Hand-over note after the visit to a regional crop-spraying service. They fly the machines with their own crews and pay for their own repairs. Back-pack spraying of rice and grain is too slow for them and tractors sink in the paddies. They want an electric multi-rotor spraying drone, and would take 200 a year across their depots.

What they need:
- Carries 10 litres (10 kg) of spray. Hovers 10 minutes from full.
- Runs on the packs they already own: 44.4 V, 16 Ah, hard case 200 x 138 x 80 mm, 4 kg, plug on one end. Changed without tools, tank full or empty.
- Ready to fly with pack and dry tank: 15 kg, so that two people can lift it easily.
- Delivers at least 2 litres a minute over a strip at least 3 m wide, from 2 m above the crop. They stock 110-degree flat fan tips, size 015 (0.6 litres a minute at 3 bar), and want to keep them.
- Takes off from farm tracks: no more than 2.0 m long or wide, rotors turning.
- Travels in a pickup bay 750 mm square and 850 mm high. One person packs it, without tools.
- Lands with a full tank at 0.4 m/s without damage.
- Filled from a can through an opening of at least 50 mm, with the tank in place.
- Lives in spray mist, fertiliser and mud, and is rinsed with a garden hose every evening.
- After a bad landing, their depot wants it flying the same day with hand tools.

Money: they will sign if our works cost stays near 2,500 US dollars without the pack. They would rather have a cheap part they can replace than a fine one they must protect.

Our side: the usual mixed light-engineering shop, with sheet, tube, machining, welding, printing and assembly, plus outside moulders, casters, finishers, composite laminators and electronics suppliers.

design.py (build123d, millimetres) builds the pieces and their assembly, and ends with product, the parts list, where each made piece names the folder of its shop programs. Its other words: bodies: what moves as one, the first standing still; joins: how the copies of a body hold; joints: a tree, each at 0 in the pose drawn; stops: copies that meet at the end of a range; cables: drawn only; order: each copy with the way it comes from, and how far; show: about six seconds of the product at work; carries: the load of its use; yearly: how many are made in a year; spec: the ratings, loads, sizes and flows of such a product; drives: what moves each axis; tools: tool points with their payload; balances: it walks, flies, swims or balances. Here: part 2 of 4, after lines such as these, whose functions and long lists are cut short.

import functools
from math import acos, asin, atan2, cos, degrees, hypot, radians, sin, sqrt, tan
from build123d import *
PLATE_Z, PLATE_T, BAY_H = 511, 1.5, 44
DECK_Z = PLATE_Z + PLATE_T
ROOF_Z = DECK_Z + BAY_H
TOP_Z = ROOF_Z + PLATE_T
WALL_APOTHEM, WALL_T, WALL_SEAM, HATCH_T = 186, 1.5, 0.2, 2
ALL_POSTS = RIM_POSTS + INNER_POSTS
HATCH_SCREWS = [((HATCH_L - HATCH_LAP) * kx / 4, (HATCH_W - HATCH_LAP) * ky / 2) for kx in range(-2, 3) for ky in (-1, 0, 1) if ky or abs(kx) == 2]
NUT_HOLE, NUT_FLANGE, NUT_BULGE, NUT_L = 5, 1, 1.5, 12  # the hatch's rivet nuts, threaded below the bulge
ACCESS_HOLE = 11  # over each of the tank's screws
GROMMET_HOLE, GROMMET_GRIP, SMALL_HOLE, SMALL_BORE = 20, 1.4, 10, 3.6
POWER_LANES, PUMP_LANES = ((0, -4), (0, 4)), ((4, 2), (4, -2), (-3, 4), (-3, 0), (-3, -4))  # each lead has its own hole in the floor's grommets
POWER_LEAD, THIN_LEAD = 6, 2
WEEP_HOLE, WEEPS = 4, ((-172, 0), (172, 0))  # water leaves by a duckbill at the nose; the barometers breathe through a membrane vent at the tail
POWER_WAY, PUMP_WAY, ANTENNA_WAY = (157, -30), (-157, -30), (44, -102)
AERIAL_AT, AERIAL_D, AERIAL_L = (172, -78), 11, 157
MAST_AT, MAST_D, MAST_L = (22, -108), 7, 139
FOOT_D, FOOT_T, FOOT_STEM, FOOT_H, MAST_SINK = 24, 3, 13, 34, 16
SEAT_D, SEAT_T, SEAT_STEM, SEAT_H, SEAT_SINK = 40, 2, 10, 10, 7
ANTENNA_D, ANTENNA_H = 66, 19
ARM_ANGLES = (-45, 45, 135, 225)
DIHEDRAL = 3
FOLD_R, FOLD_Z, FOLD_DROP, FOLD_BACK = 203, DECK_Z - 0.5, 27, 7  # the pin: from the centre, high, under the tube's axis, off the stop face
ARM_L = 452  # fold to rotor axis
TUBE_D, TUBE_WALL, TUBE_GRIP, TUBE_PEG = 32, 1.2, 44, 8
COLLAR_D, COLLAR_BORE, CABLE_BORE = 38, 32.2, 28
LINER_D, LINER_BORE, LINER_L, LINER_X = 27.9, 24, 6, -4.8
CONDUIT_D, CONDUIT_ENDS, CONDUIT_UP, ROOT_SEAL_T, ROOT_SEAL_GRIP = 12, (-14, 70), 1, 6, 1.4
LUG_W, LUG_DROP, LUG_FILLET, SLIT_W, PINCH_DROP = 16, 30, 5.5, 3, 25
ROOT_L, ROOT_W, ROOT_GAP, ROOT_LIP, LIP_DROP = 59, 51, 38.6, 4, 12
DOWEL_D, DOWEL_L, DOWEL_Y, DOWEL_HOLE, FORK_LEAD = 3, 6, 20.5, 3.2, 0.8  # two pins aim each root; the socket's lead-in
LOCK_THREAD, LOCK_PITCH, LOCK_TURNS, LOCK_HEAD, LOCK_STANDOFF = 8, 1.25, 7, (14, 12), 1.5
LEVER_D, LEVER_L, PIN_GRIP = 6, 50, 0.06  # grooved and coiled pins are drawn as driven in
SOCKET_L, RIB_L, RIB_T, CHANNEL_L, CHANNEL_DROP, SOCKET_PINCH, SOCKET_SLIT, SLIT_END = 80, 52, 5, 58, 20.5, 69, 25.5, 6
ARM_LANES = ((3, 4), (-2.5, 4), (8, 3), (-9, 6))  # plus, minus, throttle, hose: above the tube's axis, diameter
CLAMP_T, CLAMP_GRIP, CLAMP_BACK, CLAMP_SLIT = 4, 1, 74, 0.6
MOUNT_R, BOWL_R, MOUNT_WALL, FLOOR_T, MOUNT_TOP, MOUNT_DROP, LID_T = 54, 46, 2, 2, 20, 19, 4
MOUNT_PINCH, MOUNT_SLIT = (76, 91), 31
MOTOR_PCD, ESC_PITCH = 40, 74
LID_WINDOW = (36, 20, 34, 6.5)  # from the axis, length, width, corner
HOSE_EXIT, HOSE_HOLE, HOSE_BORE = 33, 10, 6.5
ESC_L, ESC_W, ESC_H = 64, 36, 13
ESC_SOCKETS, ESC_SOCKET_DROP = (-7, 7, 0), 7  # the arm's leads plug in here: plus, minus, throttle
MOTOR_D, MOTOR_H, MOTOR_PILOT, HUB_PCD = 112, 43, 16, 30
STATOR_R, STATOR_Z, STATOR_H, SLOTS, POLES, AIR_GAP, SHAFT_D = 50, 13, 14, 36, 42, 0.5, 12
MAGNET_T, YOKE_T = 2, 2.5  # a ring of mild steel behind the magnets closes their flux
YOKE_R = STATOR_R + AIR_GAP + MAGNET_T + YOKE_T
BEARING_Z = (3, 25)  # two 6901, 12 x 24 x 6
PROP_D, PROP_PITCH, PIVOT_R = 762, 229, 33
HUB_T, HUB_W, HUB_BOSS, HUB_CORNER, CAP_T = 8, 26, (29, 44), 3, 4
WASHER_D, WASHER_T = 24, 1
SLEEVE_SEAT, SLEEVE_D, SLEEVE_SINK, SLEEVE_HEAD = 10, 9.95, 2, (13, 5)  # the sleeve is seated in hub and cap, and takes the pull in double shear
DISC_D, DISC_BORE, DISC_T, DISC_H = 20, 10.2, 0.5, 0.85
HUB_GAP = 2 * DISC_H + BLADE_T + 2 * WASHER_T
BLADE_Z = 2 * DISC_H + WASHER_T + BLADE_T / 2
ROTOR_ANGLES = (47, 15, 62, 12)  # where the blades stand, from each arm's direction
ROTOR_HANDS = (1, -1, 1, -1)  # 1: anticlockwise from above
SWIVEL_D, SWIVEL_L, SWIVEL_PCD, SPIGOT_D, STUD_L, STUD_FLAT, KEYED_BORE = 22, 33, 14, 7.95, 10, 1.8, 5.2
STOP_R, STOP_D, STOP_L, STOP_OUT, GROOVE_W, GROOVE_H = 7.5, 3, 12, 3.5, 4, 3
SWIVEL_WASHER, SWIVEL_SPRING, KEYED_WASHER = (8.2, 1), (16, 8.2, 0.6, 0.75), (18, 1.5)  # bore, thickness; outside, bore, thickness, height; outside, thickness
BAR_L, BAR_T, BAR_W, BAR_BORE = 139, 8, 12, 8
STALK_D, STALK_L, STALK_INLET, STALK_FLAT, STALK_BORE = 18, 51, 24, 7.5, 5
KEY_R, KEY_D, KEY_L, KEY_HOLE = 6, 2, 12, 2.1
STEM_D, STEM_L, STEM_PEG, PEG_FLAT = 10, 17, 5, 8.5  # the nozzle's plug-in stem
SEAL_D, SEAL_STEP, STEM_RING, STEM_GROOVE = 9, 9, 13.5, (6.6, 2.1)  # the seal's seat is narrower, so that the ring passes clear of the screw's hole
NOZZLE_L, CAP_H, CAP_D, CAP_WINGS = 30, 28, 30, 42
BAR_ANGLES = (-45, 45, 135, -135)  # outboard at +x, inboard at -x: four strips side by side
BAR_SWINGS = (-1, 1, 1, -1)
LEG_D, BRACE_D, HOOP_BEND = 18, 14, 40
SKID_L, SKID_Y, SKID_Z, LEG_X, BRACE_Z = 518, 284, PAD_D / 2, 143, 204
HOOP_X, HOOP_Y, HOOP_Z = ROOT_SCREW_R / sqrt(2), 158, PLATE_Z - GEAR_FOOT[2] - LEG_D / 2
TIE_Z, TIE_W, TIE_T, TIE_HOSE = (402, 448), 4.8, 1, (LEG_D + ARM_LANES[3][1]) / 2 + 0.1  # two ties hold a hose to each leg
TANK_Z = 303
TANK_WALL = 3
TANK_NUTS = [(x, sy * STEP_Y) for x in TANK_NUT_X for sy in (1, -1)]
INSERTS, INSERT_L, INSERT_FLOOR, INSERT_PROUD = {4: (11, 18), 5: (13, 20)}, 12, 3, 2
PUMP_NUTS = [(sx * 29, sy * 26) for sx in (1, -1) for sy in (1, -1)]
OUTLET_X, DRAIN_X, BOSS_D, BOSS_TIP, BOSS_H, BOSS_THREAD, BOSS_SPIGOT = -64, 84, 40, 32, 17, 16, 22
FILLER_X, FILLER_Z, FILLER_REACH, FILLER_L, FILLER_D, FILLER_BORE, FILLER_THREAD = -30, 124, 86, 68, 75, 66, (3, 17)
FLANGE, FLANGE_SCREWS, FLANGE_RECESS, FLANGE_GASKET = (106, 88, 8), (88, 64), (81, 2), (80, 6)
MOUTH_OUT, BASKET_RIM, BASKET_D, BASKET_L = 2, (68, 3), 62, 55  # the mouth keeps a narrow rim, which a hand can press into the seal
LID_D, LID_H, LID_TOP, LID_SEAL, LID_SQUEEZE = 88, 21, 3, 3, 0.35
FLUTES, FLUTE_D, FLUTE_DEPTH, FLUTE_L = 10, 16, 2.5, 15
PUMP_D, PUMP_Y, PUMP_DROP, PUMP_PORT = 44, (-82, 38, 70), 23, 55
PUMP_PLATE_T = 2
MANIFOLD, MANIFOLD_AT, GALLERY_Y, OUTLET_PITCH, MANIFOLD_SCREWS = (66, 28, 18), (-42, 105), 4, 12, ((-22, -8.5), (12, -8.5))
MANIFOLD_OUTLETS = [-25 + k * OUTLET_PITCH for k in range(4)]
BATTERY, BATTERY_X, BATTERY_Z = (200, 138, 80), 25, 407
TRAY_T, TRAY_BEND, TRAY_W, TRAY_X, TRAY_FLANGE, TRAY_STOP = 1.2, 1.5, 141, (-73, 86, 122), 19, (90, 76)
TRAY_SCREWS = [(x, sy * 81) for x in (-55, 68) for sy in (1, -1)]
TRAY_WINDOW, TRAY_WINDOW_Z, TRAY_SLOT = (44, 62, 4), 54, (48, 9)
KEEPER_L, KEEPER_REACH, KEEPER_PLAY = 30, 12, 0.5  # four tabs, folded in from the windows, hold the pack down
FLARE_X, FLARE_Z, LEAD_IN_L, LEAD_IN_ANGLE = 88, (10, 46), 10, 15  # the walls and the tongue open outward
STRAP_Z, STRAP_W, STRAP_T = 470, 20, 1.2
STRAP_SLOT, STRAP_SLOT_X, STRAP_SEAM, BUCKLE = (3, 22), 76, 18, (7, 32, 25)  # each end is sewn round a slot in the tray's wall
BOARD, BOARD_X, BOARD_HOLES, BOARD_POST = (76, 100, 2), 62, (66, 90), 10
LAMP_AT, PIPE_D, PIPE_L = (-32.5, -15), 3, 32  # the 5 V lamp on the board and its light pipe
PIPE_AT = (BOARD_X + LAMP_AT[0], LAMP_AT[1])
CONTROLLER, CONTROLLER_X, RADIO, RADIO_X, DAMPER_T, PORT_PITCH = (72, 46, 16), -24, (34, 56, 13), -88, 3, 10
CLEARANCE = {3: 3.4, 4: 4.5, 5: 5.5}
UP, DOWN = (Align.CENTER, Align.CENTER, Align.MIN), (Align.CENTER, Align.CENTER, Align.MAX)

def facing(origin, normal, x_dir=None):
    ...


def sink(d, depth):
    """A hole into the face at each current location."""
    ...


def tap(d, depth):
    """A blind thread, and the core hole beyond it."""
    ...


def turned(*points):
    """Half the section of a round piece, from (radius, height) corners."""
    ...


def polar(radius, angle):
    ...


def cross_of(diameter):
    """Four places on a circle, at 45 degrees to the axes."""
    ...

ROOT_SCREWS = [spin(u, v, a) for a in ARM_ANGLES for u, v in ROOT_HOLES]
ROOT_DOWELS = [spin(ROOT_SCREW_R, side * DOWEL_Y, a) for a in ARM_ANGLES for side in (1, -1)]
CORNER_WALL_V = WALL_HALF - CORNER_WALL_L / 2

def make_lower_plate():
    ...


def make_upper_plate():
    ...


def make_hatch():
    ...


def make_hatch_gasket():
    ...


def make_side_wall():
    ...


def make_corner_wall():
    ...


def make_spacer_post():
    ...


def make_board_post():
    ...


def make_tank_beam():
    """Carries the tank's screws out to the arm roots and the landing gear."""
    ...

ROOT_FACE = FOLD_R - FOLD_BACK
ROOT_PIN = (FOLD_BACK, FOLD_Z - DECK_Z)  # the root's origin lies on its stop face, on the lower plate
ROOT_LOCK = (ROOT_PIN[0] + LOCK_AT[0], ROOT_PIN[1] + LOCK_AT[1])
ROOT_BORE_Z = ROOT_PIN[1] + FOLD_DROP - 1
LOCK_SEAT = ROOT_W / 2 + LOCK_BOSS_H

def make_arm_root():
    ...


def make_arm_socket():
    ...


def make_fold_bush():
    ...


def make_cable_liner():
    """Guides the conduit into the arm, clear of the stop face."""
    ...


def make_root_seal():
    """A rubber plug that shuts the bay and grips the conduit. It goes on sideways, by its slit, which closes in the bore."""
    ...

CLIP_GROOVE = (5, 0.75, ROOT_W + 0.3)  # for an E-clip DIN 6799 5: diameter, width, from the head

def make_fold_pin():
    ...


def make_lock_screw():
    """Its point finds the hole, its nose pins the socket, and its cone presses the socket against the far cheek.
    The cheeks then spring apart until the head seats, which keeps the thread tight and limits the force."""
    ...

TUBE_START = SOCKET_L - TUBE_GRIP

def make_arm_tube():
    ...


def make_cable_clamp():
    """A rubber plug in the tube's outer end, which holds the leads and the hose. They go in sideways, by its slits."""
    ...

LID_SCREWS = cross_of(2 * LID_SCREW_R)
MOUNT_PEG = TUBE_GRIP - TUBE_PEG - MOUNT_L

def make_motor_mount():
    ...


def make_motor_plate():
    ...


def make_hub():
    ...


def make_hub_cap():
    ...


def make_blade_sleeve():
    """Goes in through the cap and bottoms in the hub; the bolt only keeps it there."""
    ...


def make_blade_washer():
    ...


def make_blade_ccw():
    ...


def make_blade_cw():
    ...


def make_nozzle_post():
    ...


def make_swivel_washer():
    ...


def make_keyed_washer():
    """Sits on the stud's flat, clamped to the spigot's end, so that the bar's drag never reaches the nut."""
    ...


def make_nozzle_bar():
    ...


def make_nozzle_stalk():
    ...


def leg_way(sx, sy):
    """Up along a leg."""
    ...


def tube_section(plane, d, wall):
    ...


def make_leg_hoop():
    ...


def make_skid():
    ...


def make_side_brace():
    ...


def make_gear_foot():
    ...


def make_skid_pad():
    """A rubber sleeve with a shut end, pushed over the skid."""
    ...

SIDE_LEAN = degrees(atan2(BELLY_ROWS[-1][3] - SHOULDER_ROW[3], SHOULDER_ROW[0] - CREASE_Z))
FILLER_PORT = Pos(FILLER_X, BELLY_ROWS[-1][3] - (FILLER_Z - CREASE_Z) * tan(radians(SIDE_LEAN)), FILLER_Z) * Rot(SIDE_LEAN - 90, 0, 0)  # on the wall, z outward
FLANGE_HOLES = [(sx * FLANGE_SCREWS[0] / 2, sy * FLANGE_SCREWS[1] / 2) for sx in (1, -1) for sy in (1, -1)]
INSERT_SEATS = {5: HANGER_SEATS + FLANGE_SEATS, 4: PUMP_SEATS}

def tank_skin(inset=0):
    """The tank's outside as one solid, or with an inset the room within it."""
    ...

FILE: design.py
def tank_holes():
    """Each opening: its place on the wall, z outward, and its diameter."""
    sockets = [(seat, INSERTS[d][0]) for d, seats in INSERT_SEATS.items() for seat in seats]
    return [(Pos(x, 0, 0) * Rot(180, 0, 0), BOSS_SPIGOT) for x in (OUTLET_X, DRAIN_X)] + [(FILLER_PORT, FILLER_BORE)] + sockets


def make_tank():
    with BuildPart() as tank:
        add(tank_skin())
        add(tank_skin(TANK_WALL), mode=Mode.SUBTRACT)
        for place, d in tank_holes():
            with Locations(place):
                Cylinder(d / 2, 4 * TANK_WALL, mode=Mode.SUBTRACT)
    return tank.part


def make_tank_boss():
    """A threaded fitting, spin-welded into the tank's bottom."""
    r = BOSS_SPIGOT / 2 - 0.1
    with BuildPart() as boss:
        revolve(turned((BOSS_THREAD / 2, TANK_WALL), (r, TANK_WALL), (r, 0), (BOSS_D / 2, 0), (BOSS_D / 2, -3), (BOSS_TIP / 2, -BOSS_H), (BOSS_THREAD / 2, -BOSS_H)))
    return boss.part


FILLER_MITRE = (90 - SIDE_LEAN) / 2
MITRE_PLANE = facing((0, 0, 0), (-sin(radians(FILLER_MITRE)), 0, cos(radians(FILLER_MITRE))))


def make_filler_flange():
    with BuildPart() as flange:
        with BuildSketch():
            RectangleRounded(*FLANGE[:2], 9)
            Circle(FILLER_BORE / 2, mode=Mode.SUBTRACT)
            with Locations(*FLANGE_HOLES):
                Circle(CLEARANCE[5] / 2, mode=Mode.SUBTRACT)
        extrude(amount=FLANGE[2])
        with Locations(facing((0, 0, 0), (0, 0, -1))):
            sink(*FLANGE_RECESS)
    return flange.part


def make_filler_gasket():
    """Soft closed-cell fluororubber sponge, which follows the tank's thin wall. Squeezed by a third when the flange seats on the sockets."""
    with BuildPart() as gasket:
        Cylinder(FLANGE_GASKET[0] / 2, FLANGE_GASKET[1], align=UP)
        Hole(FILLER_BORE / 2 + 1)
    return gasket.part


def make_filler_pipe():
    with BuildPart() as pipe:
        extrude(tube_section(Plane.XY.offset(FILLER_REACH), FILLER_D, (FILLER_D - FILLER_BORE) / 2), -FILLER_REACH - FILLER_D)
        split(bisect_by=MITRE_PLANE)
    return pipe.part


BASKET_SEAT = (BASKET_RIM[0] + 0.4, BASKET_RIM[1] + 0.5)


def make_filler_neck():
    r, bore = FILLER_D / 2, FILLER_BORE / 2
    with BuildPart() as neck:
        revolve(turned((bore, -FILLER_D), (r, -FILLER_D), (r, FILLER_L - MOUTH_OUT), (r - MOUTH_OUT, FILLER_L), (bore, FILLER_L)))
        with Locations((0, 0, FILLER_L)):
            sink(*BASKET_SEAT)
        split(bisect_by=MITRE_PLANE)
    return neck.part


LID_RELIEF, LID_VENT = (FILLER_D + 1, 5), 4


def make_filler_cap():
    bore, relief = FILLER_D / 2, LID_RELIEF[0] / 2
    with BuildPart() as cap:
        revolve(turned((LID_VENT / 2, 0), (relief, 0), (relief, -LID_RELIEF[1]), (bore, -LID_RELIEF[1]), (bore, LID_TOP - LID_H), (LID_D / 2, LID_TOP - LID_H),
                       (LID_D / 2, LID_TOP - 1), (LID_D / 2 - 1, LID_TOP), (LID_VENT / 2, LID_TOP)))
        with Locations((0, 0, LID_TOP)), PolarLocations((LID_D + FLUTE_D) / 2 - FLUTE_DEPTH, FLUTES):
            sink(FLUTE_D, FLUTE_L)
    return cap.part


def make_cap_seal():
    with BuildPart() as seal:
        Cylinder(FILLER_D / 2 - 0.2, LID_SEAL, align=UP)
        Hole(FILLER_BORE / 2 - 1)
    return seal.part


MANIFOLD_PLACES = [(MANIFOLD_AT[0] + x, MANIFOLD_AT[1] + y) for x, y in MANIFOLD_SCREWS]


def make_pump_plate():
    half, front, left, right, back = 38, -36, MANIFOLD_AT[0] - MANIFOLD[0] / 2, MANIFOLD_AT[0] + MANIFOLD[0] / 2 - 4, MANIFOLD_AT[1]
    with BuildPart() as plate:
        with BuildSketch() as outline:
            Polygon((-half, front), (half, front), (half, 45), (right, back), (left, back), (left, back - 20), (-half, 45), align=None)
            fillet(outline.vertices(), 6)
            RectangleRounded(30, 44, 8, mode=Mode.SUBTRACT)
            with Locations(*PUMP_NUTS, *MANIFOLD_PLACES):
                Circle(CLEARANCE[4] / 2, mode=Mode.SUBTRACT)
        extrude(amount=PUMP_PLATE_T)
    return plate.part


GALLERY_D, GALLERY_L = 6, 62


def make_manifold():
    length, width, height = MANIFOLD
    with BuildPart() as manifold:
        Box(length, width, height, align=DOWN)
        with Locations(facing((length / 2, GALLERY_Y, -height / 2), (1, 0, 0))):
            tap(12, 10)
            sink(GALLERY_D, GALLERY_L)
        with Locations(*[facing((x, width / 2, -height / 2), (0, 1, 0)) for x in MANIFOLD_OUTLETS]):
            sink(6, 7)
            sink(5, width / 2 - GALLERY_Y)
        with Locations(*MANIFOLD_SCREWS):
            tap(4, 10)
    return manifold.part


# ================================================================ battery tray and board
TRAY_H = PLATE_Z - BATTERY_Z  # from the floor's top to the flanges' top
TRAY_TONGUE = 66
BATTERY_STOP = BATTERY_X - BATTERY[0] / 2
CLINCH_HOLE = 5.4
TRAY_WINDOWS = [TRAY_X[0] + (TRAY_X[1] - TRAY_X[0]) * share for share in (0.27, 0.73)]
TRAY_SLOTS = [(x, y) for x in (-30, 28, 86) for y in (-45, -15, 15, 45)]


KEEPER_Z = BATTERY[2] + KEEPER_PLAY + TRAY_T / 2
WINDOW_TOP = TRAY_WINDOW_Z + TRAY_WINDOW[1] / 2


def bent_strip(*corners):
    """The section of the tray's sheet along the corners of its middle line."""
    with BuildSketch() as strip:
        with BuildLine():
            FilletPolyline(*corners, radius=TRAY_BEND + TRAY_T / 2)
        trace(line_width=TRAY_T)
    return strip.sketch


def tray_lip(plane, start, corner, width):
    """A strip that runs along the plane's x, and from the corner on leans away from its y."""
    run, drop = polar(LEAD_IN_L, -LEAD_IN_ANGLE)
    with BuildPart() as lip:
        extrude(plane * bent_strip((start, 0), (corner, 0), (corner + run, drop)), width / 2, both=True)
        fillet([edge for edge in lip.edges() if abs(edge.length - TRAY_T) < 0.01 and edge.center().X > corner], 3)
    return lip.part


def make_battery_tray():
    middle, side, top = -TRAY_T / 2, (TRAY_W + TRAY_T) / 2, TRAY_H - TRAY_T / 2
    edge, stop = TRAY_W / 2 + TRAY_FLANGE, BATTERY_STOP - TRAY_T / 2
    with BuildPart() as tray:
        extrude(Plane.YZ.offset(TRAY_X[0]) * bent_strip((-edge, top), (-side, top), (-side, middle), (side, middle), (side, top), (edge, top)), TRAY_X[1] - TRAY_X[0], dir=(1, 0, 0))
        extrude(Plane.XZ * bent_strip((stop, TRAY_STOP[1]), (stop, middle), (TRAY_X[0], middle)), TRAY_STOP[0] / 2, both=True)
        add(tray_lip(Plane.XZ.shift_origin((0, 0, middle)), TRAY_X[1], TRAY_X[2], 2 * TRAY_TONGUE))
        for sy in (1, -1):
            add(tray_lip(facing((0, sy * side, sum(FLARE_Z) / 2), (0, 0, -sy), (1, 0, 0)), TRAY_X[1], FLARE_X, FLARE_Z[1] - FLARE_Z[0]))
        with BuildSketch():
            with Locations(*TRAY_SLOTS):
                SlotOverall(*TRAY_SLOT)
        extrude(amount=-TRAY_T, mode=Mode.SUBTRACT)
        with BuildSketch(Plane.XZ):
            with Locations(*[(x, TRAY_WINDOW_Z) for x in TRAY_WINDOWS]):
                RectangleRounded(*TRAY_WINDOW)
            with Locations((STRAP_SLOT_X, STRAP_Z - BATTERY_Z)):
                RectangleRounded(*STRAP_SLOT, 0.5, align=(Align.MAX, Align.CENTER))
        extrude(amount=TRAY_W, both=True, mode=Mode.SUBTRACT)
        for x in TRAY_WINDOWS:
            for sy in (1, -1):
                keeper = bent_strip((sy * side, WINDOW_TOP), (sy * side, KEEPER_Z), (sy * (side - KEEPER_REACH), KEEPER_Z))
                extrude(Plane.YZ.offset(x) * keeper, KEEPER_L / 2, both=True)
        with Locations(*[(x, y, TRAY_H) for x, y in TRAY_SCREWS]):
            sink(CLINCH_HOLE, TRAY_T)
    return tray.part


# On the board: screw terminals for the battery's leads (plus, minus), and the middles of its sockets
BATTERY_EYES, EYE_HOLE = ((24, -8), (24, 8)), 7.2
TERMINAL_D, TERMINAL_H, LUG_T, LUG_L, LUG_BARREL = 12, 8, 1.5, 24, 8
ARM_SOCKETS = [(sx * 14, sy * BOARD[1] / 2) for sx, sy in ((1, -1), (1, 1), (-1, 1), (-1, -1))]
PUMP_SOCKET, CONTROL_SOCKET = (-32, -30), (-32, 22)
XT90_BODY, XT90_NOSE, XT90_PLUG, XT90_PITCH, XT90_PINS, XT90_HOLE = (20.8, 27, 10.4), (18.6, 9, 8.4), 20, 10.9, 12.5, 3.8
XT90_MOUTH = 12  # beyond the board's edge


def make_power_board():
    with BuildPart() as board:
        with BuildSketch():
            RectangleRounded(*BOARD[:2], 3)
            with GridLocations(*BOARD_HOLES, 2, 2):
                Circle(3.2 / 2, mode=Mode.SUBTRACT)
            with Locations(*[(x, y - XT90_PINS * y / abs(y)) for x, y in ARM_SOCKETS]), GridLocations(XT90_PITCH, 0, 2, 1):
                Circle(XT90_HOLE / 2, mode=Mode.SUBTRACT)
            with Locations(*BATTERY_EYES):
                Circle(EYE_HOLE / 2, mode=Mode.SUBTRACT)
        extrude(amount=BOARD[2])
    return board.part


def make_damping_pad():
    with BuildPart() as pad:
        with BuildSketch():
            RectangleRounded(CONTROLLER[0] - 6, CONTROLLER[1] - 6, 4)
        extrude(amount=DAMPER_T)
    return pad.part


# ================================================================ bought: motor
def make_motor_base():
    with BuildPart() as base:
        revolve(turned((12, 0), (47, 0), (47, 3), (27, 3), (27, 8), (16, 8), (16, 18), (30, 18), (30, STATOR_Z), (32, STATOR_Z), (32, STATOR_Z + STATOR_H), (30, STATOR_Z + STATOR_H), (30, 21), (16, 21),
                       (16, BEARING_Z[1] + 6), (12, BEARING_Z[1] + 6), (12, BEARING_Z[1]), (10.5, BEARING_Z[1]), (10.5, BEARING_Z[0] + 6), (12, BEARING_Z[0] + 6)))
        with Locations(*[facing((x, y, 0), (0, 0, -1)) for x, y in cross_of(MOTOR_PCD)]):
            sink(4, 8)
        with BuildSketch():
            with PolarLocations(LID_WINDOW[0], 4):
                SlotOverall(32, 10, rotation=90)
        extrude(amount=3, mode=Mode.SUBTRACT)
    return base.part


def make_motor_stator():
    with BuildPart() as stator:
        with BuildSketch(Plane.XY.offset(STATOR_Z)):
            Circle(36)
            with PolarLocations(43, SLOTS):
                Rectangle(16, 3.4)
            Circle(STATOR_R, mode=Mode.INTERSECT)
            Circle(32, mode=Mode.SUBTRACT)
        extrude(amount=STATOR_H)
    return stator.part


def make_motor_winding():
    with BuildPart() as winding:
        with BuildSketch(Plane.XY.offset(STATOR_Z - 3)):
            with PolarLocations(42.5, SLOTS):
                Rectangle(12, 6.8)
        extrude(amount=STATOR_H + 6)
        add(make_motor_stator(), mode=Mode.SUBTRACT)
    return winding.part


def make_motor_bearing():
    with BuildPart() as bearing:
        revolve(turned((SHAFT_D / 2 + 0.02, 0), (7.9, 0), (7.9, 0.4), (10.2, 0.4), (10.2, 0), (12, 0), (12, 6), (10.2, 6), (10.2, 5.6), (7.9, 5.6), (7.9, 6), (SHAFT_D / 2 + 0.02, 6)))
    return bearing.part


def make_motor_bell():
    rim, wall = MOTOR_D / 2, MOTOR_D / 2 - 3
    with BuildPart() as bell:
        revolve(turned((SHAFT_D / 2, BEARING_Z[1] + 6.1), (7.8, BEARING_Z[1] + 6.1), (7.8, 33), (20, 33), (22, MOTOR_H - 3), (wall, MOTOR_H - 4),
                       (wall, STATOR_Z + STATOR_H), (YOKE_R, STATOR_Z + STATOR_H), (YOKE_R, 4), (rim, 4), (rim, MOTOR_H - 3), (rim - 2, MOTOR_H - 1),
                       (44, MOTOR_H), (MOTOR_PILOT / 2 - 0.02, MOTOR_H), (MOTOR_PILOT / 2 - 0.02, MOTOR_H + 4), (SHAFT_D / 2, MOTOR_H + 4)))
        with BuildSketch(Plane.XY.offset(MOTOR_H)):
            with PolarLocations(38, 8, start_angle=22.5):
                RectangleRounded(20, 17, 5)
        extrude(amount=-6, mode=Mode.SUBTRACT)
        with Locations(*[(x, y, MOTOR_H) for x, y in cross_of(HUB_PCD)]):
            sink(4, 10)
    return bell.part


def make_motor_magnets():
    """With the steel yoke that they are bonded into, which seats against a shoulder in the bell."""
    with BuildPart() as magnets:
        with BuildSketch(Plane.XY.offset(STATOR_Z)):
            Circle(YOKE_R)
            Circle(STATOR_R + AIR_GAP, mode=Mode.SUBTRACT)
            with PolarLocations(STATOR_R + AIR_GAP, POLES):
                Rectangle(2 * MAGNET_T, 1.2, mode=Mode.SUBTRACT)
        extrude(amount=STATOR_H)
    return magnets.part


def make_motor_shaft():
    """With the washer and screw that keep it in its bearings."""
    with BuildPart() as shaft:
        revolve(turned((0, 0.3), (3.5, 0.3), (3.5, 1.5), (7.8, 1.5), (7.8, BEARING_Z[0] - 0.05), (SHAFT_D / 2, BEARING_Z[0] - 0.05), (SHAFT_D / 2, MOTOR_H + 4), (3, MOTOR_H + 4), (3, 8), (0, 8)))
    return shaft.part


def make_speed_controller():
    with BuildPart() as case:
        Box(ESC_W, ESC_L, ESC_H, align=DOWN)
        fillet(case.edges().filter_by(Axis.Z), 4)
        with BuildSketch():
            SlotCenterToCenter(ESC_PITCH, 9, rotation=90)
            with GridLocations(0, ESC_PITCH, 1, 2):
                Circle(CLEARANCE[3] / 2, mode=Mode.SUBTRACT)
        extrude(amount=-2)
        with Locations((0, 0, -ESC_H)), GridLocations(6, 0, 5, 1):
            Box(3, ESC_L - 8, 2.5, align=UP, mode=Mode.SUBTRACT)
        with Locations(*[facing((-ESC_W / 2, y, -ESC_SOCKET_DROP), (-1, 0, 0)) for y in ESC_SOCKETS]):
            sink(4, 1)
    return case.part


# ================================================================ bought: spray circuit
def make_nozzle_body():
    """The liquid goes down, sideways past the sprung diaphragm, and back into the outlet."""
    stem, tip, groove, low, high = STEM_D / 2 - 0.05, SEAL_D / 2 - 0.05, STEM_GROOVE[0] / 2, STEM_RING - STEM_GROOVE[1] / 2, STEM_RING + STEM_GROOVE[1] / 2
    with BuildPart() as body:
        revolve(turned((0, STEM_L), (tip - 0.5, STEM_L), (tip, STEM_L - 0.5), (tip, high), (groove, high), (groove, low), (tip, low), (tip, SEAL_STEP), (stem, SEAL_STEP - 0.5), (stem, 0),
                       (9.5, 0), (9.5, -5), (11, -7), (11, -NOZZLE_L + 3), (9, -NOZZLE_L + 1), (9, -NOZZLE_L - 14), (0, -NOZZLE_L - 14)))
        with Locations(facing((30, 0, -NOZZLE_L / 2), (1, 0, 0))):
            Cylinder(10, 42, align=DOWN)
            Cylinder(14.5, 16, align=DOWN)
            with PolarLocations(14.5, 8):
                Box(2.5, 2.5, 14, align=DOWN)
        with Locations(facing((26, 0, -NOZZLE_L / 2), (1, 0, 0))):
            sink(16, 16)
        with Locations(facing((10, 0, -NOZZLE_L / 2 + 4), (1, 0, 0)), facing((10, 0, -NOZZLE_L / 2 - 4), (1, 0, 0))):
            sink(4, 11)
        with Locations((0, 0, STEM_L)):
            sink(4, NOZZLE_L / 2 + STEM_L - 3)
        with Locations(facing((stem, 0, STEM_PEG), (1, 0, 0))):
            sink(3.1, 2)
        with Locations(facing((0, 0, -NOZZLE_L - 14), (0, 0, -1))):
            sink(STALK_BORE, NOZZLE_L / 2 + 11)
            sink(12, 16)
    return body.part


def make_drip_valve():
    """Diaphragm and plunger, lifted by the working pressure."""
    with BuildPart() as valve:
        revolve(turned((0, 0), (8, 0), (8, 1), (4, 2), (4, 13), (0, 13)))
    return valve.part


def make_nozzle_cap():
    with BuildPart() as cap:
        revolve(turned((9, 0), (CAP_D / 2 - 2, 0), (CAP_D / 2, -3), (CAP_D / 2, -CAP_H + 9), (CAP_D / 2 - 2, -CAP_H + 3), (CAP_D / 2 - 6, -CAP_H), (6, -CAP_H), (6, -19), (9, -19)))
        with BuildSketch(Plane.YZ):
            with Locations((0, -11)):
                RectangleRounded(CAP_WINGS, 18, 6)
            Rectangle(CAP_D - 6, 2 * CAP_H, mode=Mode.SUBTRACT)
        extrude(amount=2.5, both=True)
        with Locations((0, 0, -19)), GridLocations(0, 12, 1, 2):
            Box(8, 2, CAP_H - 19, align=DOWN)
    return cap.part


def make_nozzle_tip():
    """Its flats key it in the cap. The fan spreads along the slit, in x."""
    with BuildPart() as tip:
        revolve(turned((4, 0), (9, 0), (9, -5), (6, -5), (6, -16), (4, -19), (0.5, -19), (0.5, -15), (4, -12)))
        with Locations((0, 0, -19)):
            Box(12, 1.2, 2, align=UP, mode=Mode.SUBTRACT)
            with GridLocations(0, 12, 1, 2):
                Box(12, 2, 14, align=UP, mode=Mode.SUBTRACT)
    return tip.part


def make_nozzle_strainer():
    with BuildPart() as strainer:
        revolve(turned((4, 0), (6, 0), (6, 1.5), (5, 1.5), (5, 13), (0, 13), (0, 12), (4, 12)))
        with Locations((0, 0, 7)):
            Box(12, 3, 8, mode=Mode.SUBTRACT)
    return strainer.part


FITTING_L = 17


def make_hose_fitting():
    with BuildPart() as fitting:
        revolve(turned((1.5, -4.5), (3, -4.5), (3, 0), (5, 0), (5, FITTING_L - 3), (4, FITTING_L - 3), (4, FITTING_L - 1.5), (5.5, FITTING_L - 1.5), (5.5, FITTING_L), (3, FITTING_L), (3, 4), (1.5, 4)))
    return fitting.part


ELBOW_DROP, ELBOW_REACH = 20, 26
SENSOR_PORT, SENSOR_L = 15, 16


def make_outlet_elbow():
    with BuildPart() as elbow:
        with BuildSketch():
            RegularPolygon(11, 6, major_radius=False)
        extrude(amount=-6)
        Cylinder(BOSS_THREAD / 2, 12, align=UP)
        Cylinder(9, ELBOW_DROP + 9, align=DOWN)
        Cylinder(6, 30, align=UP)
        with Locations(facing((-ELBOW_REACH, 0, -ELBOW_DROP), (-1, 0, 0))):
            Cylinder(8, ELBOW_REACH, align=DOWN)
            sink(8, ELBOW_REACH)
        with Locations(facing((0, SENSOR_PORT, -ELBOW_DROP), (0, 1, 0))):
            Cylinder(7.5, SENSOR_PORT, align=DOWN)
            sink(10, 8)
            sink(7, SENSOR_PORT)
        with Locations((0, 0, 29)):
            sink(9, ELBOW_DROP + 34)
        with Locations((0, 0, 23)):
            Box(14, 4, 10, mode=Mode.SUBTRACT)
    return elbow.part


def make_level_switch():
    """Its prism stands in the outlet, so it reads empty just when the pump draws air, at any tilt."""
    with BuildPart() as switch:
        revolve(turned((0, -12), (3, -9), (3, -7), (5, -7), (5, 0), (5, SENSOR_L), (0, SENSOR_L)))
        with BuildSketch():
            RegularPolygon(7, 6, major_radius=False)
        extrude(amount=5)
    return switch.part


def make_drain_plug():
    with BuildPart() as plug:
        revolve(turned((0, -20), (6, -20), (7, -14), (15, -14), (16, -12), (16, 0), (BOSS_THREAD / 2, 0), (BOSS_THREAD / 2, 12), (0, 12)))
        with Locations((0, 0, -2)), PolarLocations(17, 2):
            Box(12, 4, 12, align=DOWN)
    return plug.part


def make_filler_strainer():
    """A basket that hangs by its rim; the mesh in its windows is left out"""
    r, rim = BASKET_D / 2, BASKET_RIM[0] / 2
    with BuildPart() as basket:
        revolve(turned((r - 1, BASKET_RIM[1]), (rim, BASKET_RIM[1]), (rim, 0), (r, 0), (r - 4, -BASKET_L), (0, -BASKET_L), (0, 1 - BASKET_L), (r - 5, 1 - BASKET_L)))
        with Locations((0, 0, -BASKET_L / 2)), PolarLocations(r, 6):
            Box(20, 20, BASKET_L - 14, mode=Mode.SUBTRACT)
    return basket.part


PORT_REACH = 42


def make_pump_body():
    """The origin lies on the shaft, between the feet."""
    end, neck, head = PUMP_Y
    with BuildPart() as pump:
        with Locations(facing((0, end + 1, 0), (0, -1, 0))):
            Cylinder(PUMP_D / 2, neck - end - 1, align=DOWN)
        with BuildSketch(Plane.XZ.offset(-neck)):
            RectangleRounded(2 * PUMP_DROP, 2 * PUMP_DROP - 1, 9)
        extrude(amount=neck - head)
        with BuildSketch(Plane.XY.offset(PUMP_DROP)):
            RectangleRounded(74, 68, 6)
            with Locations(*PUMP_NUTS):
                Circle(CLEARANCE[4] / 2, mode=Mode.SUBTRACT)
        extrude(amount=-3)
        with Locations(facing((PORT_REACH, PUMP_PORT, 0), (1, 0, 0))):
            Cylinder(8, 2 * PORT_REACH, align=DOWN)
            sink(8, 2 * PORT_REACH)
        with Locations(facing((0, end + 1, 0), (0, -1, 0))):
            sink(34, 70)
            sink(6.06, 96)
        with Locations(facing((0, 15, 0), (0, -1, 0))):
            sink(30, 22)
    return pump.part


def make_pump_rotor():
    """Magnet rotor, shaft, and the eccentric that works the diaphragms."""
    with BuildPart() as rotor:
        with Locations(facing((0, PUMP_Y[0] + 6, 0), (0, -1, 0))):
            Cylinder(16.5, 64.9, align=DOWN)
            Cylinder(3, 106, align=DOWN)
        with Locations(facing((1.5, 15.1, 0), (0, -1, 0))):
            Cylinder(11, 12, align=DOWN)
    return rotor.part


def make_pump_end_cap():
    with BuildPart() as cap:
        revolve(turned((0, -3), (17, -3), (17, 0), (19.5, 0), (19, 1.5), (0, 1.5)))
    return cap.part


METER_L = 52


def make_flow_meter():
    with BuildPart() as meter:
        with Locations(facing((METER_L, 0, 0), (1, 0, 0))):
            Cylinder(8, METER_L, align=DOWN)
            Cylinder(6, METER_L + 8, align=DOWN)
        with Locations((24, 0, 9)):
            Cylinder(15, 22, align=DOWN)
        with Locations(facing((METER_L, 0, 0), (1, 0, 0))):
            sink(8, 12)
            sink(GALLERY_D, METER_L + 8)
    return meter.part


# ================================================================ bought: battery and electronics
PLUG_Z, PLUG_NOSE, PLUG_BODY, PLUG_GRIP = 13, (12, 40, 14), (16, 56, 22), 0.06


def make_battery():
    length, width, height = BATTERY
    with BuildPart() as battery:
        Box(length, width, height, align=UP)
        fillet(battery.edges(), 3)
        with BuildSketch(Plane.XY.offset(32)):
            with Locations((length / 2, 0)):
                RectangleRounded(52, 96, 12)
                RectangleRounded(34, 76, 4, mode=Mode.SUBTRACT)
        extrude(amount=20)
        with Locations((length / 2, 0, PLUG_Z)):
            Box(*PLUG_NOSE, align=(Align.MAX, Align.CENTER, Align.CENTER), mode=Mode.SUBTRACT)
    return battery.part


def make_battery_plug():
    with BuildPart() as plug:
        Box(*PLUG_BODY, align=(Align.MIN, Align.CENTER, Align.CENTER))
        fillet(plug.edges().filter_by(Axis.X), 5)
        Box(PLUG_NOSE[0], PLUG_NOSE[1] + PLUG_GRIP, PLUG_NOSE[2], align=(Align.MAX, Align.CENTER, Align.CENTER))
    return plug.part


def make_battery_strap():
    """Round the pack's end, with an eye sewn through each of the tray's walls."""
    end, pack, wall = BATTERY_STOP + BATTERY[0], BATTERY[1] / 2, TRAY_W / 2 + TRAY_T
    start, edge = STRAP_SLOT_X - STRAP_T, TRAY_X[1] + 0.5
    with BuildPart() as strap:
        with BuildSketch():
            with Locations((start, 0)):
                Rectangle(end + STRAP_T - start, 2 * (pack + STRAP_T), align=(Align.MIN, Align.CENTER))
                Rectangle(end - start, 2 * pack, align=(Align.MIN, Align.CENTER), mode=Mode.SUBTRACT)
            eye = Polygon((start, pack), (edge + STRAP_SEAM, pack), (edge + STRAP_SEAM, pack + 2 * STRAP_T), (edge + STRAP_T, pack + 2 * STRAP_T), (edge + STRAP_T, wall + STRAP_T), (start, wall + STRAP_T), align=None)
            mirror(eye, Plane.XZ)
            with Locations(((STRAP_SLOT_X + edge) / 2, 0)), GridLocations(0, pack + STRAP_T + wall, 1, 2):
                Rectangle(edge - STRAP_SLOT_X, wall - pack - STRAP_T, mode=Mode.SUBTRACT)
        extrude(amount=STRAP_W / 2, both=True)
    return strap.part


def make_strap_buckle():
    with BuildPart() as buckle:
        Box(*BUCKLE, align=(Align.MIN, Align.CENTER, Align.CENTER))
        fillet(buckle.edges().filter_by(Axis.X), 3)
        with Locations((BUCKLE[0], 0, 0)), GridLocations(0, BUCKLE[1] - 10, 1, 2):
            Box(2 * BUCKLE[0] - 4, 4, STRAP_W, mode=Mode.SUBTRACT)
    return buckle.part


def make_power_socket():
    """XT90PW-M. The origin lies in the middle of its mouth."""
    with BuildPart() as socket:
        Box(*XT90_BODY, align=(Align.CENTER, Align.MAX, Align.CENTER))
        Box(*XT90_NOSE, align=(Align.CENTER, Align.MAX, Align.CENTER), mode=Mode.SUBTRACT)
        with Locations((0, -XT90_MOUTH - XT90_PINS, 0)), GridLocations(XT90_PITCH, 0, 2, 1):
            Cylinder(XT90_HOLE / 2 - 0.1, XT90_BODY[2] / 2 + BOARD[2] + 1, align=DOWN)
    return socket.part


def make_power_plug():
    """XT90H-F, with its sheath and its keyed nose."""
    with BuildPart() as plug:
        Box(XT90_BODY[0], XT90_PLUG, XT90_BODY[2], align=(Align.CENTER, Align.MIN, Align.CENTER))
        chamfer(plug.edges().filter_by(Axis.Y), 0.6)
        Box(XT90_NOSE[0], XT90_NOSE[1], XT90_NOSE[2] + PLUG_GRIP, align=(Align.CENTER, Align.MAX, Align.CENTER))
        chamfer(plug.edges().filter_by(Axis.Y).filter_by(lambda edge: edge.center().Y < 0).group_by(Axis.X)[-1], 2.5)
    return plug.part


def make_battery_terminal():
    spigot = EYE_HOLE / 2 - 0.1
    return ring((0, -BOARD[2] - 0.5), (spigot, -BOARD[2] - 0.5), (spigot, 0), (TERMINAL_D / 2, 0), (TERMINAL_D / 2, TERMINAL_H), (2.5, TERMINAL_H), (2.5, 0), (0, 0))


def make_battery_lug():
    """Narrow enough to pass the floor's hole before the grommet goes in."""
    with BuildPart() as lug:
        with BuildSketch():
            Circle(TERMINAL_D / 2)
            Rectangle(TERMINAL_D, LUG_BARREL, align=(Align.MIN, Align.CENTER))
            Circle(5.3 / 2, mode=Mode.SUBTRACT)
        extrude(amount=LUG_T)
        with Locations(facing((LUG_L, 0, LUG_BARREL / 2 - 0.2), (1, 0, 0))):
            Cylinder(LUG_BARREL / 2, LUG_L - 10, align=DOWN)
            sink(POWER_LEAD, LUG_L - 12)
    return lug.part


def module_case(length, width, height, ports):
    with BuildPart() as case:
        Box(length, width, height, align=UP)
        fillet(case.edges().filter_by(Axis.Z), 4)
        chamfer(case.edges().group_by(Axis.Z)[-1], 1)
        with Locations((0, 0, height / 2)), GridLocations(PORT_PITCH, width, ports, 2):
            Box(8, 4, 5, mode=Mode.SUBTRACT)
    return case.part


def make_flight_controller():
    return module_case(*CONTROLLER, 6)


def make_radio():
    return module_case(*RADIO, 1)


def make_antenna():
    with BuildPart() as antenna:
        Cylinder(ANTENNA_D / 2, ANTENNA_H, align=UP)
        fillet(antenna.edges().sort_by(Axis.Z)[-1], 9)
        fillet(antenna.edges().sort_by(Axis.Z)[0], 6)
        with Locations(facing((ANTENNA_D / 2 + 8, 0, 8), (1, 0, 0))):
            Cylinder(3.5, 12, align=DOWN)
    return antenna.part


def make_aerial():
    r = AERIAL_D / 2
    with BuildPart() as aerial:
        revolve(turned((0, 9), (3, 9), (3, 0), (r, 0), (r, -30), (r - 1, -34), (r - 1, 26 - AERIAL_L), (r + 1, 22 - AERIAL_L), (r + 1, 3 - AERIAL_L), (r - 2, -AERIAL_L), (0, -AERIAL_L)))
    return aerial.part


def grommet(hole, bore, panel=PLATE_T):
    lip, flange = hole / 2 + 0.9, 2.2
    with BuildPart() as part:
        revolve(turned((bore / 2, -flange), (lip, -flange), (lip, 0), (hole / 2, 0), (hole / 2, panel), (lip, panel), (lip, panel + flange), (bore / 2, panel + flange)))
    return part.part


def lead_grommet(d, lanes):
    """Shut, but for a tight hole round each lead; the slits by which they go in are left out"""
    with BuildPart() as part:
        add(grommet(GROMMET_HOLE + GROMMET_GRIP, 0))
        with Locations(*lanes):
            Hole(d / 2)
    return part.part


# ================================================================ bought: fasteners
def screw(d, length, head, key, key_depth):
    with BuildPart() as part:
        revolve(turned((0, -length), (d / 2 - 0.12 * d, -length), (d / 2, 0.12 * d - length), *head, (0, head[-1][1])))
        with BuildSketch(Plane.XY.offset(head[-1][1])):
            RegularPolygon(key / 2, 6, major_radius=False)
        extrude(amount=-key_depth, mode=Mode.SUBTRACT)
    return part.part


def cap_screw(d, length):
    """ISO 4762"""
    r = {3: 5.5, 4: 7, 5: 8.5}[d] / 2
    return screw(d, length, ((d / 2, 0), (r, 0), (r, 0.9 * d), (0.9 * r, d)), {3: 2.5, 4: 3, 5: 4}[d], 0.55 * d)


def button_screw(d, length):
    """ISO 7380"""
    r, high = 0.95 * d, 0.55 * d
    return screw(d, length, ((d / 2, 0), (r, 0), (r, 0.15 * high), (0.9 * r, 0.4 * high), (0.4 * r, high)), {3: 2, 4: 2.5, 5: 3}[d], 0.6 * high)


def countersunk_screw(length):
    """ISO 10642 M4"""
    return screw(4, length, ((2, -2.48), (4.48, 0)), 2.5, 1.6)


def make_hatch_nut():
    """A rivet nut with a knurled shank and a shut end, as set: plain through flange, grip and bulge, threaded below."""
    r, plain = NUT_HOLE / 2, PLATE_T + NUT_BULGE
    with BuildPart() as nut:
        revolve(turned((2, NUT_FLANGE), (r + 2, NUT_FLANGE), (r + 2, 0), (r, 0), (r, -PLATE_T), (r + 1.5, -PLATE_T), (r + 1.5, -plain), (r, -plain), (r, -NUT_L), (0, -NUT_L),
                       (0, 1 - NUT_L), (1.5, 1 - NUT_L), (1.5, -plain), (2, -plain)))
    return nut.part


def weld_socket(d):
    """A polyethylene plug with a shut end; the threaded insert that its maker moulds in is drawn as one with it"""
    body, flange, end = INSERTS[d][0] / 2 - 0.1, INSERTS[d][1] / 2, INSERT_PROUD - INSERT_L - INSERT_FLOOR
    with BuildPart() as socket:
        revolve(turned((0, INSERT_PROUD), (flange, INSERT_PROUD), (flange, 0), (body, 0), (body, end + 1), (body - 1, end), (0, end)))
        with Locations((0, 0, INSERT_PROUD)):
            sink(d, INSERT_L)
    return socket.part


def lock_nut():
    """ISO 7040 M5"""
    with BuildPart() as nut:
        with BuildSketch():
            RegularPolygon(4, 6, major_radius=False)
        extrude(amount=4.7)
        Cylinder(3.75, 6.2, align=UP)
        Hole(2.5)
    return nut.part


def o_ring(bore, cord):
    with BuildPart() as part:
        Torus((bore + cord) / 2, cord / 2)
    return part.part


def disc_spring(d, bore, thickness, height):
    """As fitted."""
    return ring((bore / 2, 0), (d / 2, height - thickness), (d / 2, height), (bore / 2, thickness))


def ring(*points):
    with BuildPart() as part:
        revolve(turned(*points))
    return part.part


def make_light_pipe():
    r = PIPE_D / 2
    return ring((0, -PIPE_L), (r - 0.1, -PIPE_L), (r - 0.1, -3), (r + 0.04, -2), (r + 0.04, 0), (r + 0.5, 0), (r + 0.3, 0.6), (0, 1))


def duckbill(hole, wall):
    """A one-way valve, pushed into a hole. It opens downward: for air into the tank, for water out of the bay."""
    r = hole / 2
    return ring((0.8, wall + 1), (r + 2, wall + 1), (r + 2, wall), (r, wall), (r, 0), (r + 0.4, 0), (r + 0.4, -1), (1, -5), (0.1, -5), (0.8, -2))


def make_membrane_vent():
    """Pushed into the lower plate from outside. The membrane lies across its bore, behind a rim."""
    r, wall = WEEP_HOLE / 2, PLATE_T
    return ring((1, -2.5), (r - 0.4, -2.5), (r + 0.4, -1), (r + 0.4, 0), (r, 0), (r, wall), (r + 4, wall), (r + 4, wall + 2.5), (r + 2, wall + 2.5), (r + 2, wall + 1.5),
                (0, wall + 1.5), (0, wall + 1), (1, wall + 1))

def tie_outline(out):
    """Round a leg and the hose beside it."""
    leg, hose = LEG_D / 2 + out, ARM_LANES[3][1] / 2 + out
    angle = 90 - degrees(asin((leg - hose) / TIE_HOSE))
    (x0, y0), (x1, y1) = polar(leg, angle), polar(hose, angle)
    with BuildSketch() as outline:
        Circle(leg)
        Polygon((x0, -y0), (x1 + TIE_HOSE, -y1), (x1 + TIE_HOSE, y1), (x0, y0), align=None)
        with Locations((TIE_HOSE, 0)):
            Circle(hose)
    return outline.sketch


def make_hose_tie():
    with BuildPart() as tie:
        extrude(tie_outline(TIE_T), TIE_W / 2, both=True)
        extrude(tie_outline(0), TIE_W / 2, both=True, mode=Mode.SUBTRACT)
    return tie.part


def make_aerial_nut():
    with BuildPart() as nut:
        with BuildSketch():
            RegularPolygon(5, 6, major_radius=False)
            Circle(3, mode=Mode.SUBTRACT)
        extrude(amount=3)
    return nut.part


def make_fold_clip():
    with BuildPart() as clip:
        with BuildSketch():
            Circle(5.5)
            Circle(CLIP_GROOVE[0] / 2, mode=Mode.SUBTRACT)
            Rectangle(6, 4.1, align=(Align.MIN, Align.CENTER), mode=Mode.SUBTRACT)
        extrude(amount=0.7)
    return clip.part


def dowel(d, length):
    with BuildPart() as pin:
        Cylinder(d / 2, length, align=UP)
        chamfer(pin.edges().filter_by(GeomType.CIRCLE), 0.1 * d)
    return pin.part


# ================================================================ where everything stands
FLIP, TO_Y, TO_MINUS_Y, TO_X = Rot(180, 0, 0), Rot(-90, 0, 0), Rot(90, 0, 0), Rot(0, 90, 0)  # turn a piece's z that way
ROOTS = [Rot(0, 0, a) * Pos(ROOT_FACE, 0, DECK_Z) for a in ARM_ANGLES]
ARMS = [Rot(0, 0, a) * Pos(FOLD_R, 0, FOLD_Z) * Rot(0, -DIHEDRAL, 0) * Pos(0, 0, FOLD_DROP) for a in ARM_ANGLES]
LOCKS = [root * Pos(ROOT_LOCK[0], LOCK_SEAT + LOCK_STANDOFF, ROOT_LOCK[1]) * TO_MINUS_Y * Rot(0, 0, -95) for root in ROOTS]
MOUNTS = [arm * Pos(ARM_L, 0, 0) for arm in ARMS]
MOTORS = [mount * Pos(0, 0, MOUNT_TOP + LID_T) for mount in MOUNTS]
ROTORS = [motor * Rot(0, 0, a) for motor, a in zip(MOTORS, ROTOR_ANGLES)]
HUBS = [rotor * Pos(0, 0, MOTOR_H) for rotor in ROTORS]
PIVOTS = [hub * Rot(0, 0, a) * Pos(PIVOT_R, 0, HUB_T) for hub in HUBS for a in (0, 180)]
SWIVELS = [mount * Pos(0, 0, -MOUNT_DROP) * Rot(0, 0, a - 90 * swing) for mount, a, swing in zip(MOUNTS, BAR_ANGLES, BAR_SWINGS)]
BARS = [mount * Pos(0, 0, -MOUNT_DROP - SWIVEL_L - SWIVEL_WASHER[1]) * Rot(0, 0, a) for mount, a in zip(MOUNTS, BAR_ANGLES)]
STALKS = [bar * Pos(BAR_L, 0, -BAR_T) for bar in BARS]
NOZZLES = [stalk * Pos(0, 0, -STALK_L) for stalk in STALKS]
TANK = Pos(0, 0, TANK_Z)
PORT = TANK * FILLER_PORT
ELBOW = PORT * Pos(0, 0, INSERT_PROUD + FLANGE[2] + FILLER_REACH)
FILLER = Pos(ELBOW.position) * Rot(0, 0, -90)
OUTLET = TANK * Pos(OUTLET_X, 0, -BOSS_H)
SENSOR = OUTLET * Pos(0, SENSOR_PORT, -ELBOW_DROP) * TO_Y
PUMP_PLATE_Z = TANK_Z - INSERT_PROUD - PUMP_PLATE_T
PUMP_Z = PUMP_PLATE_Z - PUMP_DROP
GALLERY = Pos(MANIFOLD_AT[0], MANIFOLD_AT[1] + GALLERY_Y, PUMP_PLATE_Z - MANIFOLD[2] / 2)
MANIFOLD_PORTS = [GALLERY * Pos(x, MANIFOLD[1] / 2 - GALLERY_Y, 0) * TO_Y for x in MANIFOLD_OUTLETS]
MAST_Z = TOP_Z + FOOT_H - MAST_SINK
ANTENNA_Z = MAST_Z + MAST_L - SEAT_SINK + SEAT_H
HATCH_Z = TOP_Z + NUT_FLANGE
BOARD_Z = DECK_Z + BOARD_POST
GEAR_SCREWS = [(x, y) for x, y in ROOT_SCREWS if abs(abs(y) - HOOP_X) < 1]
PLAIN_SCREWS = [place for place in ROOT_SCREWS if place not in GEAR_SCREWS]
PLUGS = [Pos(BOARD_X + x, y, BOARD_Z + BOARD[2] + XT90_BODY[2] / 2) * Rot(0, 0, 180 * (y < 0)) * Pos(0, XT90_MOUTH, 0) for x, y in ARM_SOCKETS]
POWER_HOLES = [(POWER_WAY[0] + x, POWER_WAY[1] + y) for x, y in POWER_LANES]
PUMP_HOLES = [(PUMP_WAY[0] + x, PUMP_WAY[1] + y) for x, y in PUMP_LANES]
LUGS = [Pos(BOARD_X + x, y, BOARD_Z + BOARD[2] + TERMINAL_H) * Rot(0, 0, degrees(atan2(v - y, u - BOARD_X - x))) for (x, y), (u, v) in zip(BATTERY_EYES, POWER_HOLES)]


def tie_place(sx, sy, z):
    """On a leg: z up along it, x toward the hose."""
    up = leg_way(sx, sy)
    toward = Vector(sx, -sy, 0)
    return facing(Vector(sx * LEG_X, sy * SKID_Y, SKID_Z) + up * (z - SKID_Z) / up.Z, up, toward - up * toward.dot(up)).location


TIES = [tie_place(sx, sy, z) for sx, sy in ((1, -1), (1, 1), (-1, 1), (-1, -1)) for z in TIE_Z]


def at(place, x=0, y=0, z=0):
    """A point of a piece, in the product's frame."""
    return [round(v, 3) for v in (place * Pos(x, y, z)).position]


def way(place, x=0, y=0, z=0):
    """A direction of a piece, in the product's frame."""
    return [round(v, 5) for v in (place * Pos(x, y, z)).position - place.position]


def copies(name, *numbers):
    return [f"{name}-{n}" for n in numbers]


def batch(name, count, index=0):
    """The copies of the arm or rotor of that index, where each has so many."""
    return copies(name, *range(index * count + 1, (index + 1) * count + 1))


if __name__ == "__main__":
    side_wall, corner_wall, spacer_post, board_post = make_side_wall(), make_corner_wall(), make_spacer_post(), make_board_post()
    arm_root, arm_socket, arm_tube, fold_pin, fold_bush, fold_clip = make_arm_root(), make_arm_socket(), make_arm_tube(), make_fold_pin(), make_fold_bush(), make_fold_clip()
    lock_screw, lock_lever, motor_mount, motor_plate, controller = make_lock_screw(), dowel(LEVER_D + PIN_GRIP, LEVER_L), make_motor_mount(), make_motor_plate(), make_speed_controller()
    motor_base, stator, winding, bearing = make_motor_base(), make_motor_stator(), make_motor_winding(), make_motor_bearing()
    bell, magnets, shaft, cable_clamp = make_motor_bell(), make_motor_magnets(), make_motor_shaft(), make_cable_clamp()
    hub, hub_cap, sleeve, washer, blades = make_hub(), make_hub_cap(), make_blade_sleeve(), make_blade_washer(), {1: make_blade_ccw(), -1: make_blade_cw()}
    nozzle_post, nozzle_bar, stalk, stop_pin, fitting = make_nozzle_post(), make_nozzle_bar(), make_nozzle_stalk(), dowel(STOP_D + PIN_GRIP, STOP_L), make_hose_fitting()
    nozzle_body, drip_valve, nozzle_cap, nozzle_tip, strainer = make_nozzle_body(), make_drip_valve(), make_nozzle_cap(), make_nozzle_tip(), make_nozzle_strainer()
    hoop, skid, side_brace, gear_foot, pad, tank_boss = make_leg_hoop(), make_skid(), make_side_brace(), make_gear_foot(), make_skid_pad(), make_tank_boss()
    m3x5, m3x6, m3x8, m3x12, m4x8, m4x10, m5x8, m5x20, m5x30 = (button_screw(*size) for size in ((3, 5), (3, 6), (3, 8), (3, 12), (4, 8), (4, 10), (5, 8), (5, 20), (5, 30)))
    sunk_m4x10, cap_m4x35, m5_washer, nozzle_nut = countersunk_screw(10), cap_screw(4, 35), ring((2.65, 0), (5, 0), (5, 1), (2.65, 1)), lock_nut()
    cap_m3x6, cap_m4x6, cap_m4x12, cap_m4x16, cap_m4x25 = cap_screw(3, 6), cap_screw(4, 6), cap_screw(4, 12), cap_screw(4, 16), cap_screw(4, 25)
    tank_nut, pump_nut, hose_grommet, drain_valve = weld_socket(5), weld_socket(4), grommet(HOSE_HOLE, HOSE_BORE, FLOOR_T), duckbill(WEEP_HOLE, PLATE_T)
    clinch_nut = ring((2, -0.9), (CLINCH_HOLE / 2, -0.9), (CLINCH_HOLE / 2, 0), (3.95, 0), (3.95, 2), (2, 2))
    hatch_nut, tank_beam, cable_liner, hose_tie = make_hatch_nut(), make_tank_beam(), make_cable_liner(), make_hose_tie()
    power_socket, power_plug, blanking_plug = make_power_socket(), make_power_plug(), grommet(ACCESS_HOLE, 0)
    blade_spring, swivel_spring, swivel_washer, keyed_washer = disc_spring(DISC_D, DISC_BORE, DISC_T, DISC_H), disc_spring(*SWIVEL_SPRING), make_swivel_washer(), make_keyed_washer()
    root_seal, root_pin, stalk_pin, nozzle_seal = make_root_seal(), dowel(DOWEL_D + PIN_GRIP, DOWEL_L), dowel(KEY_D + PIN_GRIP, KEY_L), o_ring(6.5, 1.5)
    terminal, lug = make_battery_terminal(), make_battery_lug()

    assembly = Compound(children=[
        Pos(0, 0, PLATE_Z) * make_lower_plate(),  # Lower plate-1
        Pos(0, 0, ROOF_Z) * make_upper_plate(),  # Upper plate-1
        Pos(0, 0, TOP_Z) * make_hatch_gasket(),  # Hatch gasket-1
        Pos(0, 0, HATCH_Z) * make_hatch(),  # Hatch-1
        Pos(*PIPE_AT, HATCH_Z + HATCH_T) * make_light_pipe(),  # Light pipe-1
        *[Rot(0, 0, a + 45) * Pos(WALL_APOTHEM - WALL_T / 2, 0, DECK_Z) * Plane.YZ.location * side_wall for a in ARM_ANGLES],  # Side wall
        *[Rot(0, 0, a) * Pos(WALL_APOTHEM - WALL_T / 2, s * CORNER_WALL_V, DECK_Z) * Plane.YZ.location * corner_wall for a in ARM_ANGLES for s in (1, -1)],  # Corner wall
        *[Pos(x, y, DECK_Z) * spacer_post for x, y in ALL_POSTS],  # Spacer post
        *[Pos(x, y, PLATE_Z) * FLIP * m3x8 for x, y in ALL_POSTS],  # Lower post screw
        *[Pos(x, y, TOP_Z) * m3x8 for x, y in ALL_POSTS],  # Upper post screw
        *[Pos(x, y, TOP_Z) * hatch_nut for x, y in HATCH_SCREWS],  # Hatch nut
        *[Pos(x, y, HATCH_Z + HATCH_T) * m3x12 for x, y in HATCH_SCREWS],  # Hatch screw
        *[Pos(x, y, ROOF_Z) * blanking_plug for x, y in TANK_NUTS],  # Blanking plug
        *[root * arm_root for root in ROOTS],  # Arm root
        *[Pos(x, y, PLATE_Z) * root_pin for x, y in ROOT_DOWELS],  # Root pin
        *[root * Pos(-ROOT_SEAL_T - 0.5, 0, ROOT_BORE_Z) * TO_X * root_seal for root in ROOTS],  # Root seal
        *[Pos(x, y, TOP_Z) * m4x10 for x, y in ROOT_SCREWS],  # Upper root screw
        *[Pos(x, y, PLATE_Z) * FLIP * m4x10 for x, y in PLAIN_SCREWS],  # Lower root screw
        *[root * Pos(ROOT_PIN[0], -ROOT_W / 2, ROOT_PIN[1]) * TO_Y * fold_pin for root in ROOTS],  # Fold pin
        *[root * Pos(ROOT_PIN[0], CLIP_GROOVE[2] - ROOT_W / 2, ROOT_PIN[1]) * TO_Y * Rot(0, 0, -90) * fold_clip for root in ROOTS],  # Fold clip
        *[lock * lock_screw for lock in LOCKS],  # Lock screw
        *[lock * Pos(-LOCK_HEAD[0] / 2, 0, -LOCK_HEAD[1] / 2) * TO_X * lock_lever for lock in LOCKS],  # Lock lever

        *[arm * arm_socket for arm in ARMS],  # Arm socket
        *[arm * Pos(LINER_X, 0, 0) * TO_X * cable_liner for arm in ARMS],  # Cable liner
        *[arm * Pos(0, s * COLLAR_D / 2, -FOLD_DROP) * Rot(90 * s, 0, 0) * fold_bush for arm in ARMS for s in (1, -1)],  # Fold bush
        *[arm * Pos(TUBE_START, 0, 0) * arm_tube for arm in ARMS],  # Arm tube
        *[mount * Plane.YZ.offset(-CLAMP_BACK).location * cable_clamp for mount in MOUNTS],  # Cable clamp
        *[arm * Pos(TUBE_START + TUBE_PEG, 0, -CHANNEL_DROP) * FLIP * cap_m4x6 for arm in ARMS],  # Socket peg screw
        *[arm * Pos(x, LUG_W / 2, -PINCH_DROP) * TO_Y * cap_m4x16 for arm in ARMS for x in (SOCKET_PINCH, *(ARM_L - x for x in MOUNT_PINCH))],  # Pinch screw
        *[mount * motor_mount for mount in MOUNTS],  # Motor mount
        *[mount * Pos(HOSE_EXIT, 0, -MOUNT_DROP) * hose_grommet for mount in MOUNTS],  # Hose grommet
        *[mount * Pos(MOUNT_PEG, 0, -LUG_DROP) * FLIP * cap_m4x16 for mount in MOUNTS],  # Mount peg screw
        *[mount * Pos(0, 0, MOUNT_TOP) * motor_plate for mount in MOUNTS],  # Motor plate
        *[mount * Pos(x, y, 0) * FLIP * cap_m4x25 for mount in MOUNTS for x, y in LID_SCREWS],  # Plate screw
        *[mount * Pos(x, y, MOUNT_TOP) * FLIP * sunk_m4x10 for mount in MOUNTS for x, y in cross_of(MOTOR_PCD)],  # Motor screw
        *[mount * Pos(0, 0, MOUNT_TOP) * controller for mount in MOUNTS],  # Speed controller
        *[mount * Pos(0, s * ESC_PITCH / 2, MOUNT_TOP - 2) * FLIP * cap_m3x6 for mount in MOUNTS for s in (1, -1)],  # Controller screw

        *[motor * motor_base for motor in MOTORS],  # Motor base
        *[motor * stator for motor in MOTORS],  # Motor stator
        *[motor * winding for motor in MOTORS],  # Motor winding
        *[motor * Pos(0, 0, z) * bearing for motor in MOTORS for z in BEARING_Z],  # Motor bearing
        *[rotor * bell for rotor in ROTORS],  # Motor bell
        *[rotor * magnets for rotor in ROTORS],  # Motor magnets
        *[rotor * shaft for rotor in ROTORS],  # Motor shaft
        *[place * hub for place in HUBS],  # Hub
        *[place * Pos(0, 0, HUB_T + HUB_GAP) * hub_cap for place in HUBS],  # Hub cap
        *[place * Pos(x, y, HUB_T + HUB_GAP + CAP_T) * cap_m4x35 for place in HUBS for x, y in cross_of(HUB_PCD)],  # Hub screw
        *[pivot * sleeve for pivot in PIVOTS],  # Blade sleeve
        *[pivot * Pos(0, 0, DISC_H) * Rot(turn, 0, 0) * blade_spring for pivot in PIVOTS for turn in (180, 0)],  # Disc spring
        *[pivot * Pos(0, 0, z) * washer for pivot in PIVOTS for z in (2 * DISC_H, HUB_GAP - WASHER_T)],  # Blade washer
        *[pivot * Pos(0, 0, HUB_GAP + CAP_T + SLEEVE_HEAD[1]) * m5x30 for pivot in PIVOTS],  # Blade bolt
        *[pivot * Pos(0, 0, BLADE_Z) * blades[1] for k, pivot in enumerate(PIVOTS) if ROTOR_HANDS[k // 2] > 0],  # Blade CCW
        *[pivot * Pos(0, 0, BLADE_Z) * blades[-1] for k, pivot in enumerate(PIVOTS) if ROTOR_HANDS[k // 2] < 0],  # Blade CW
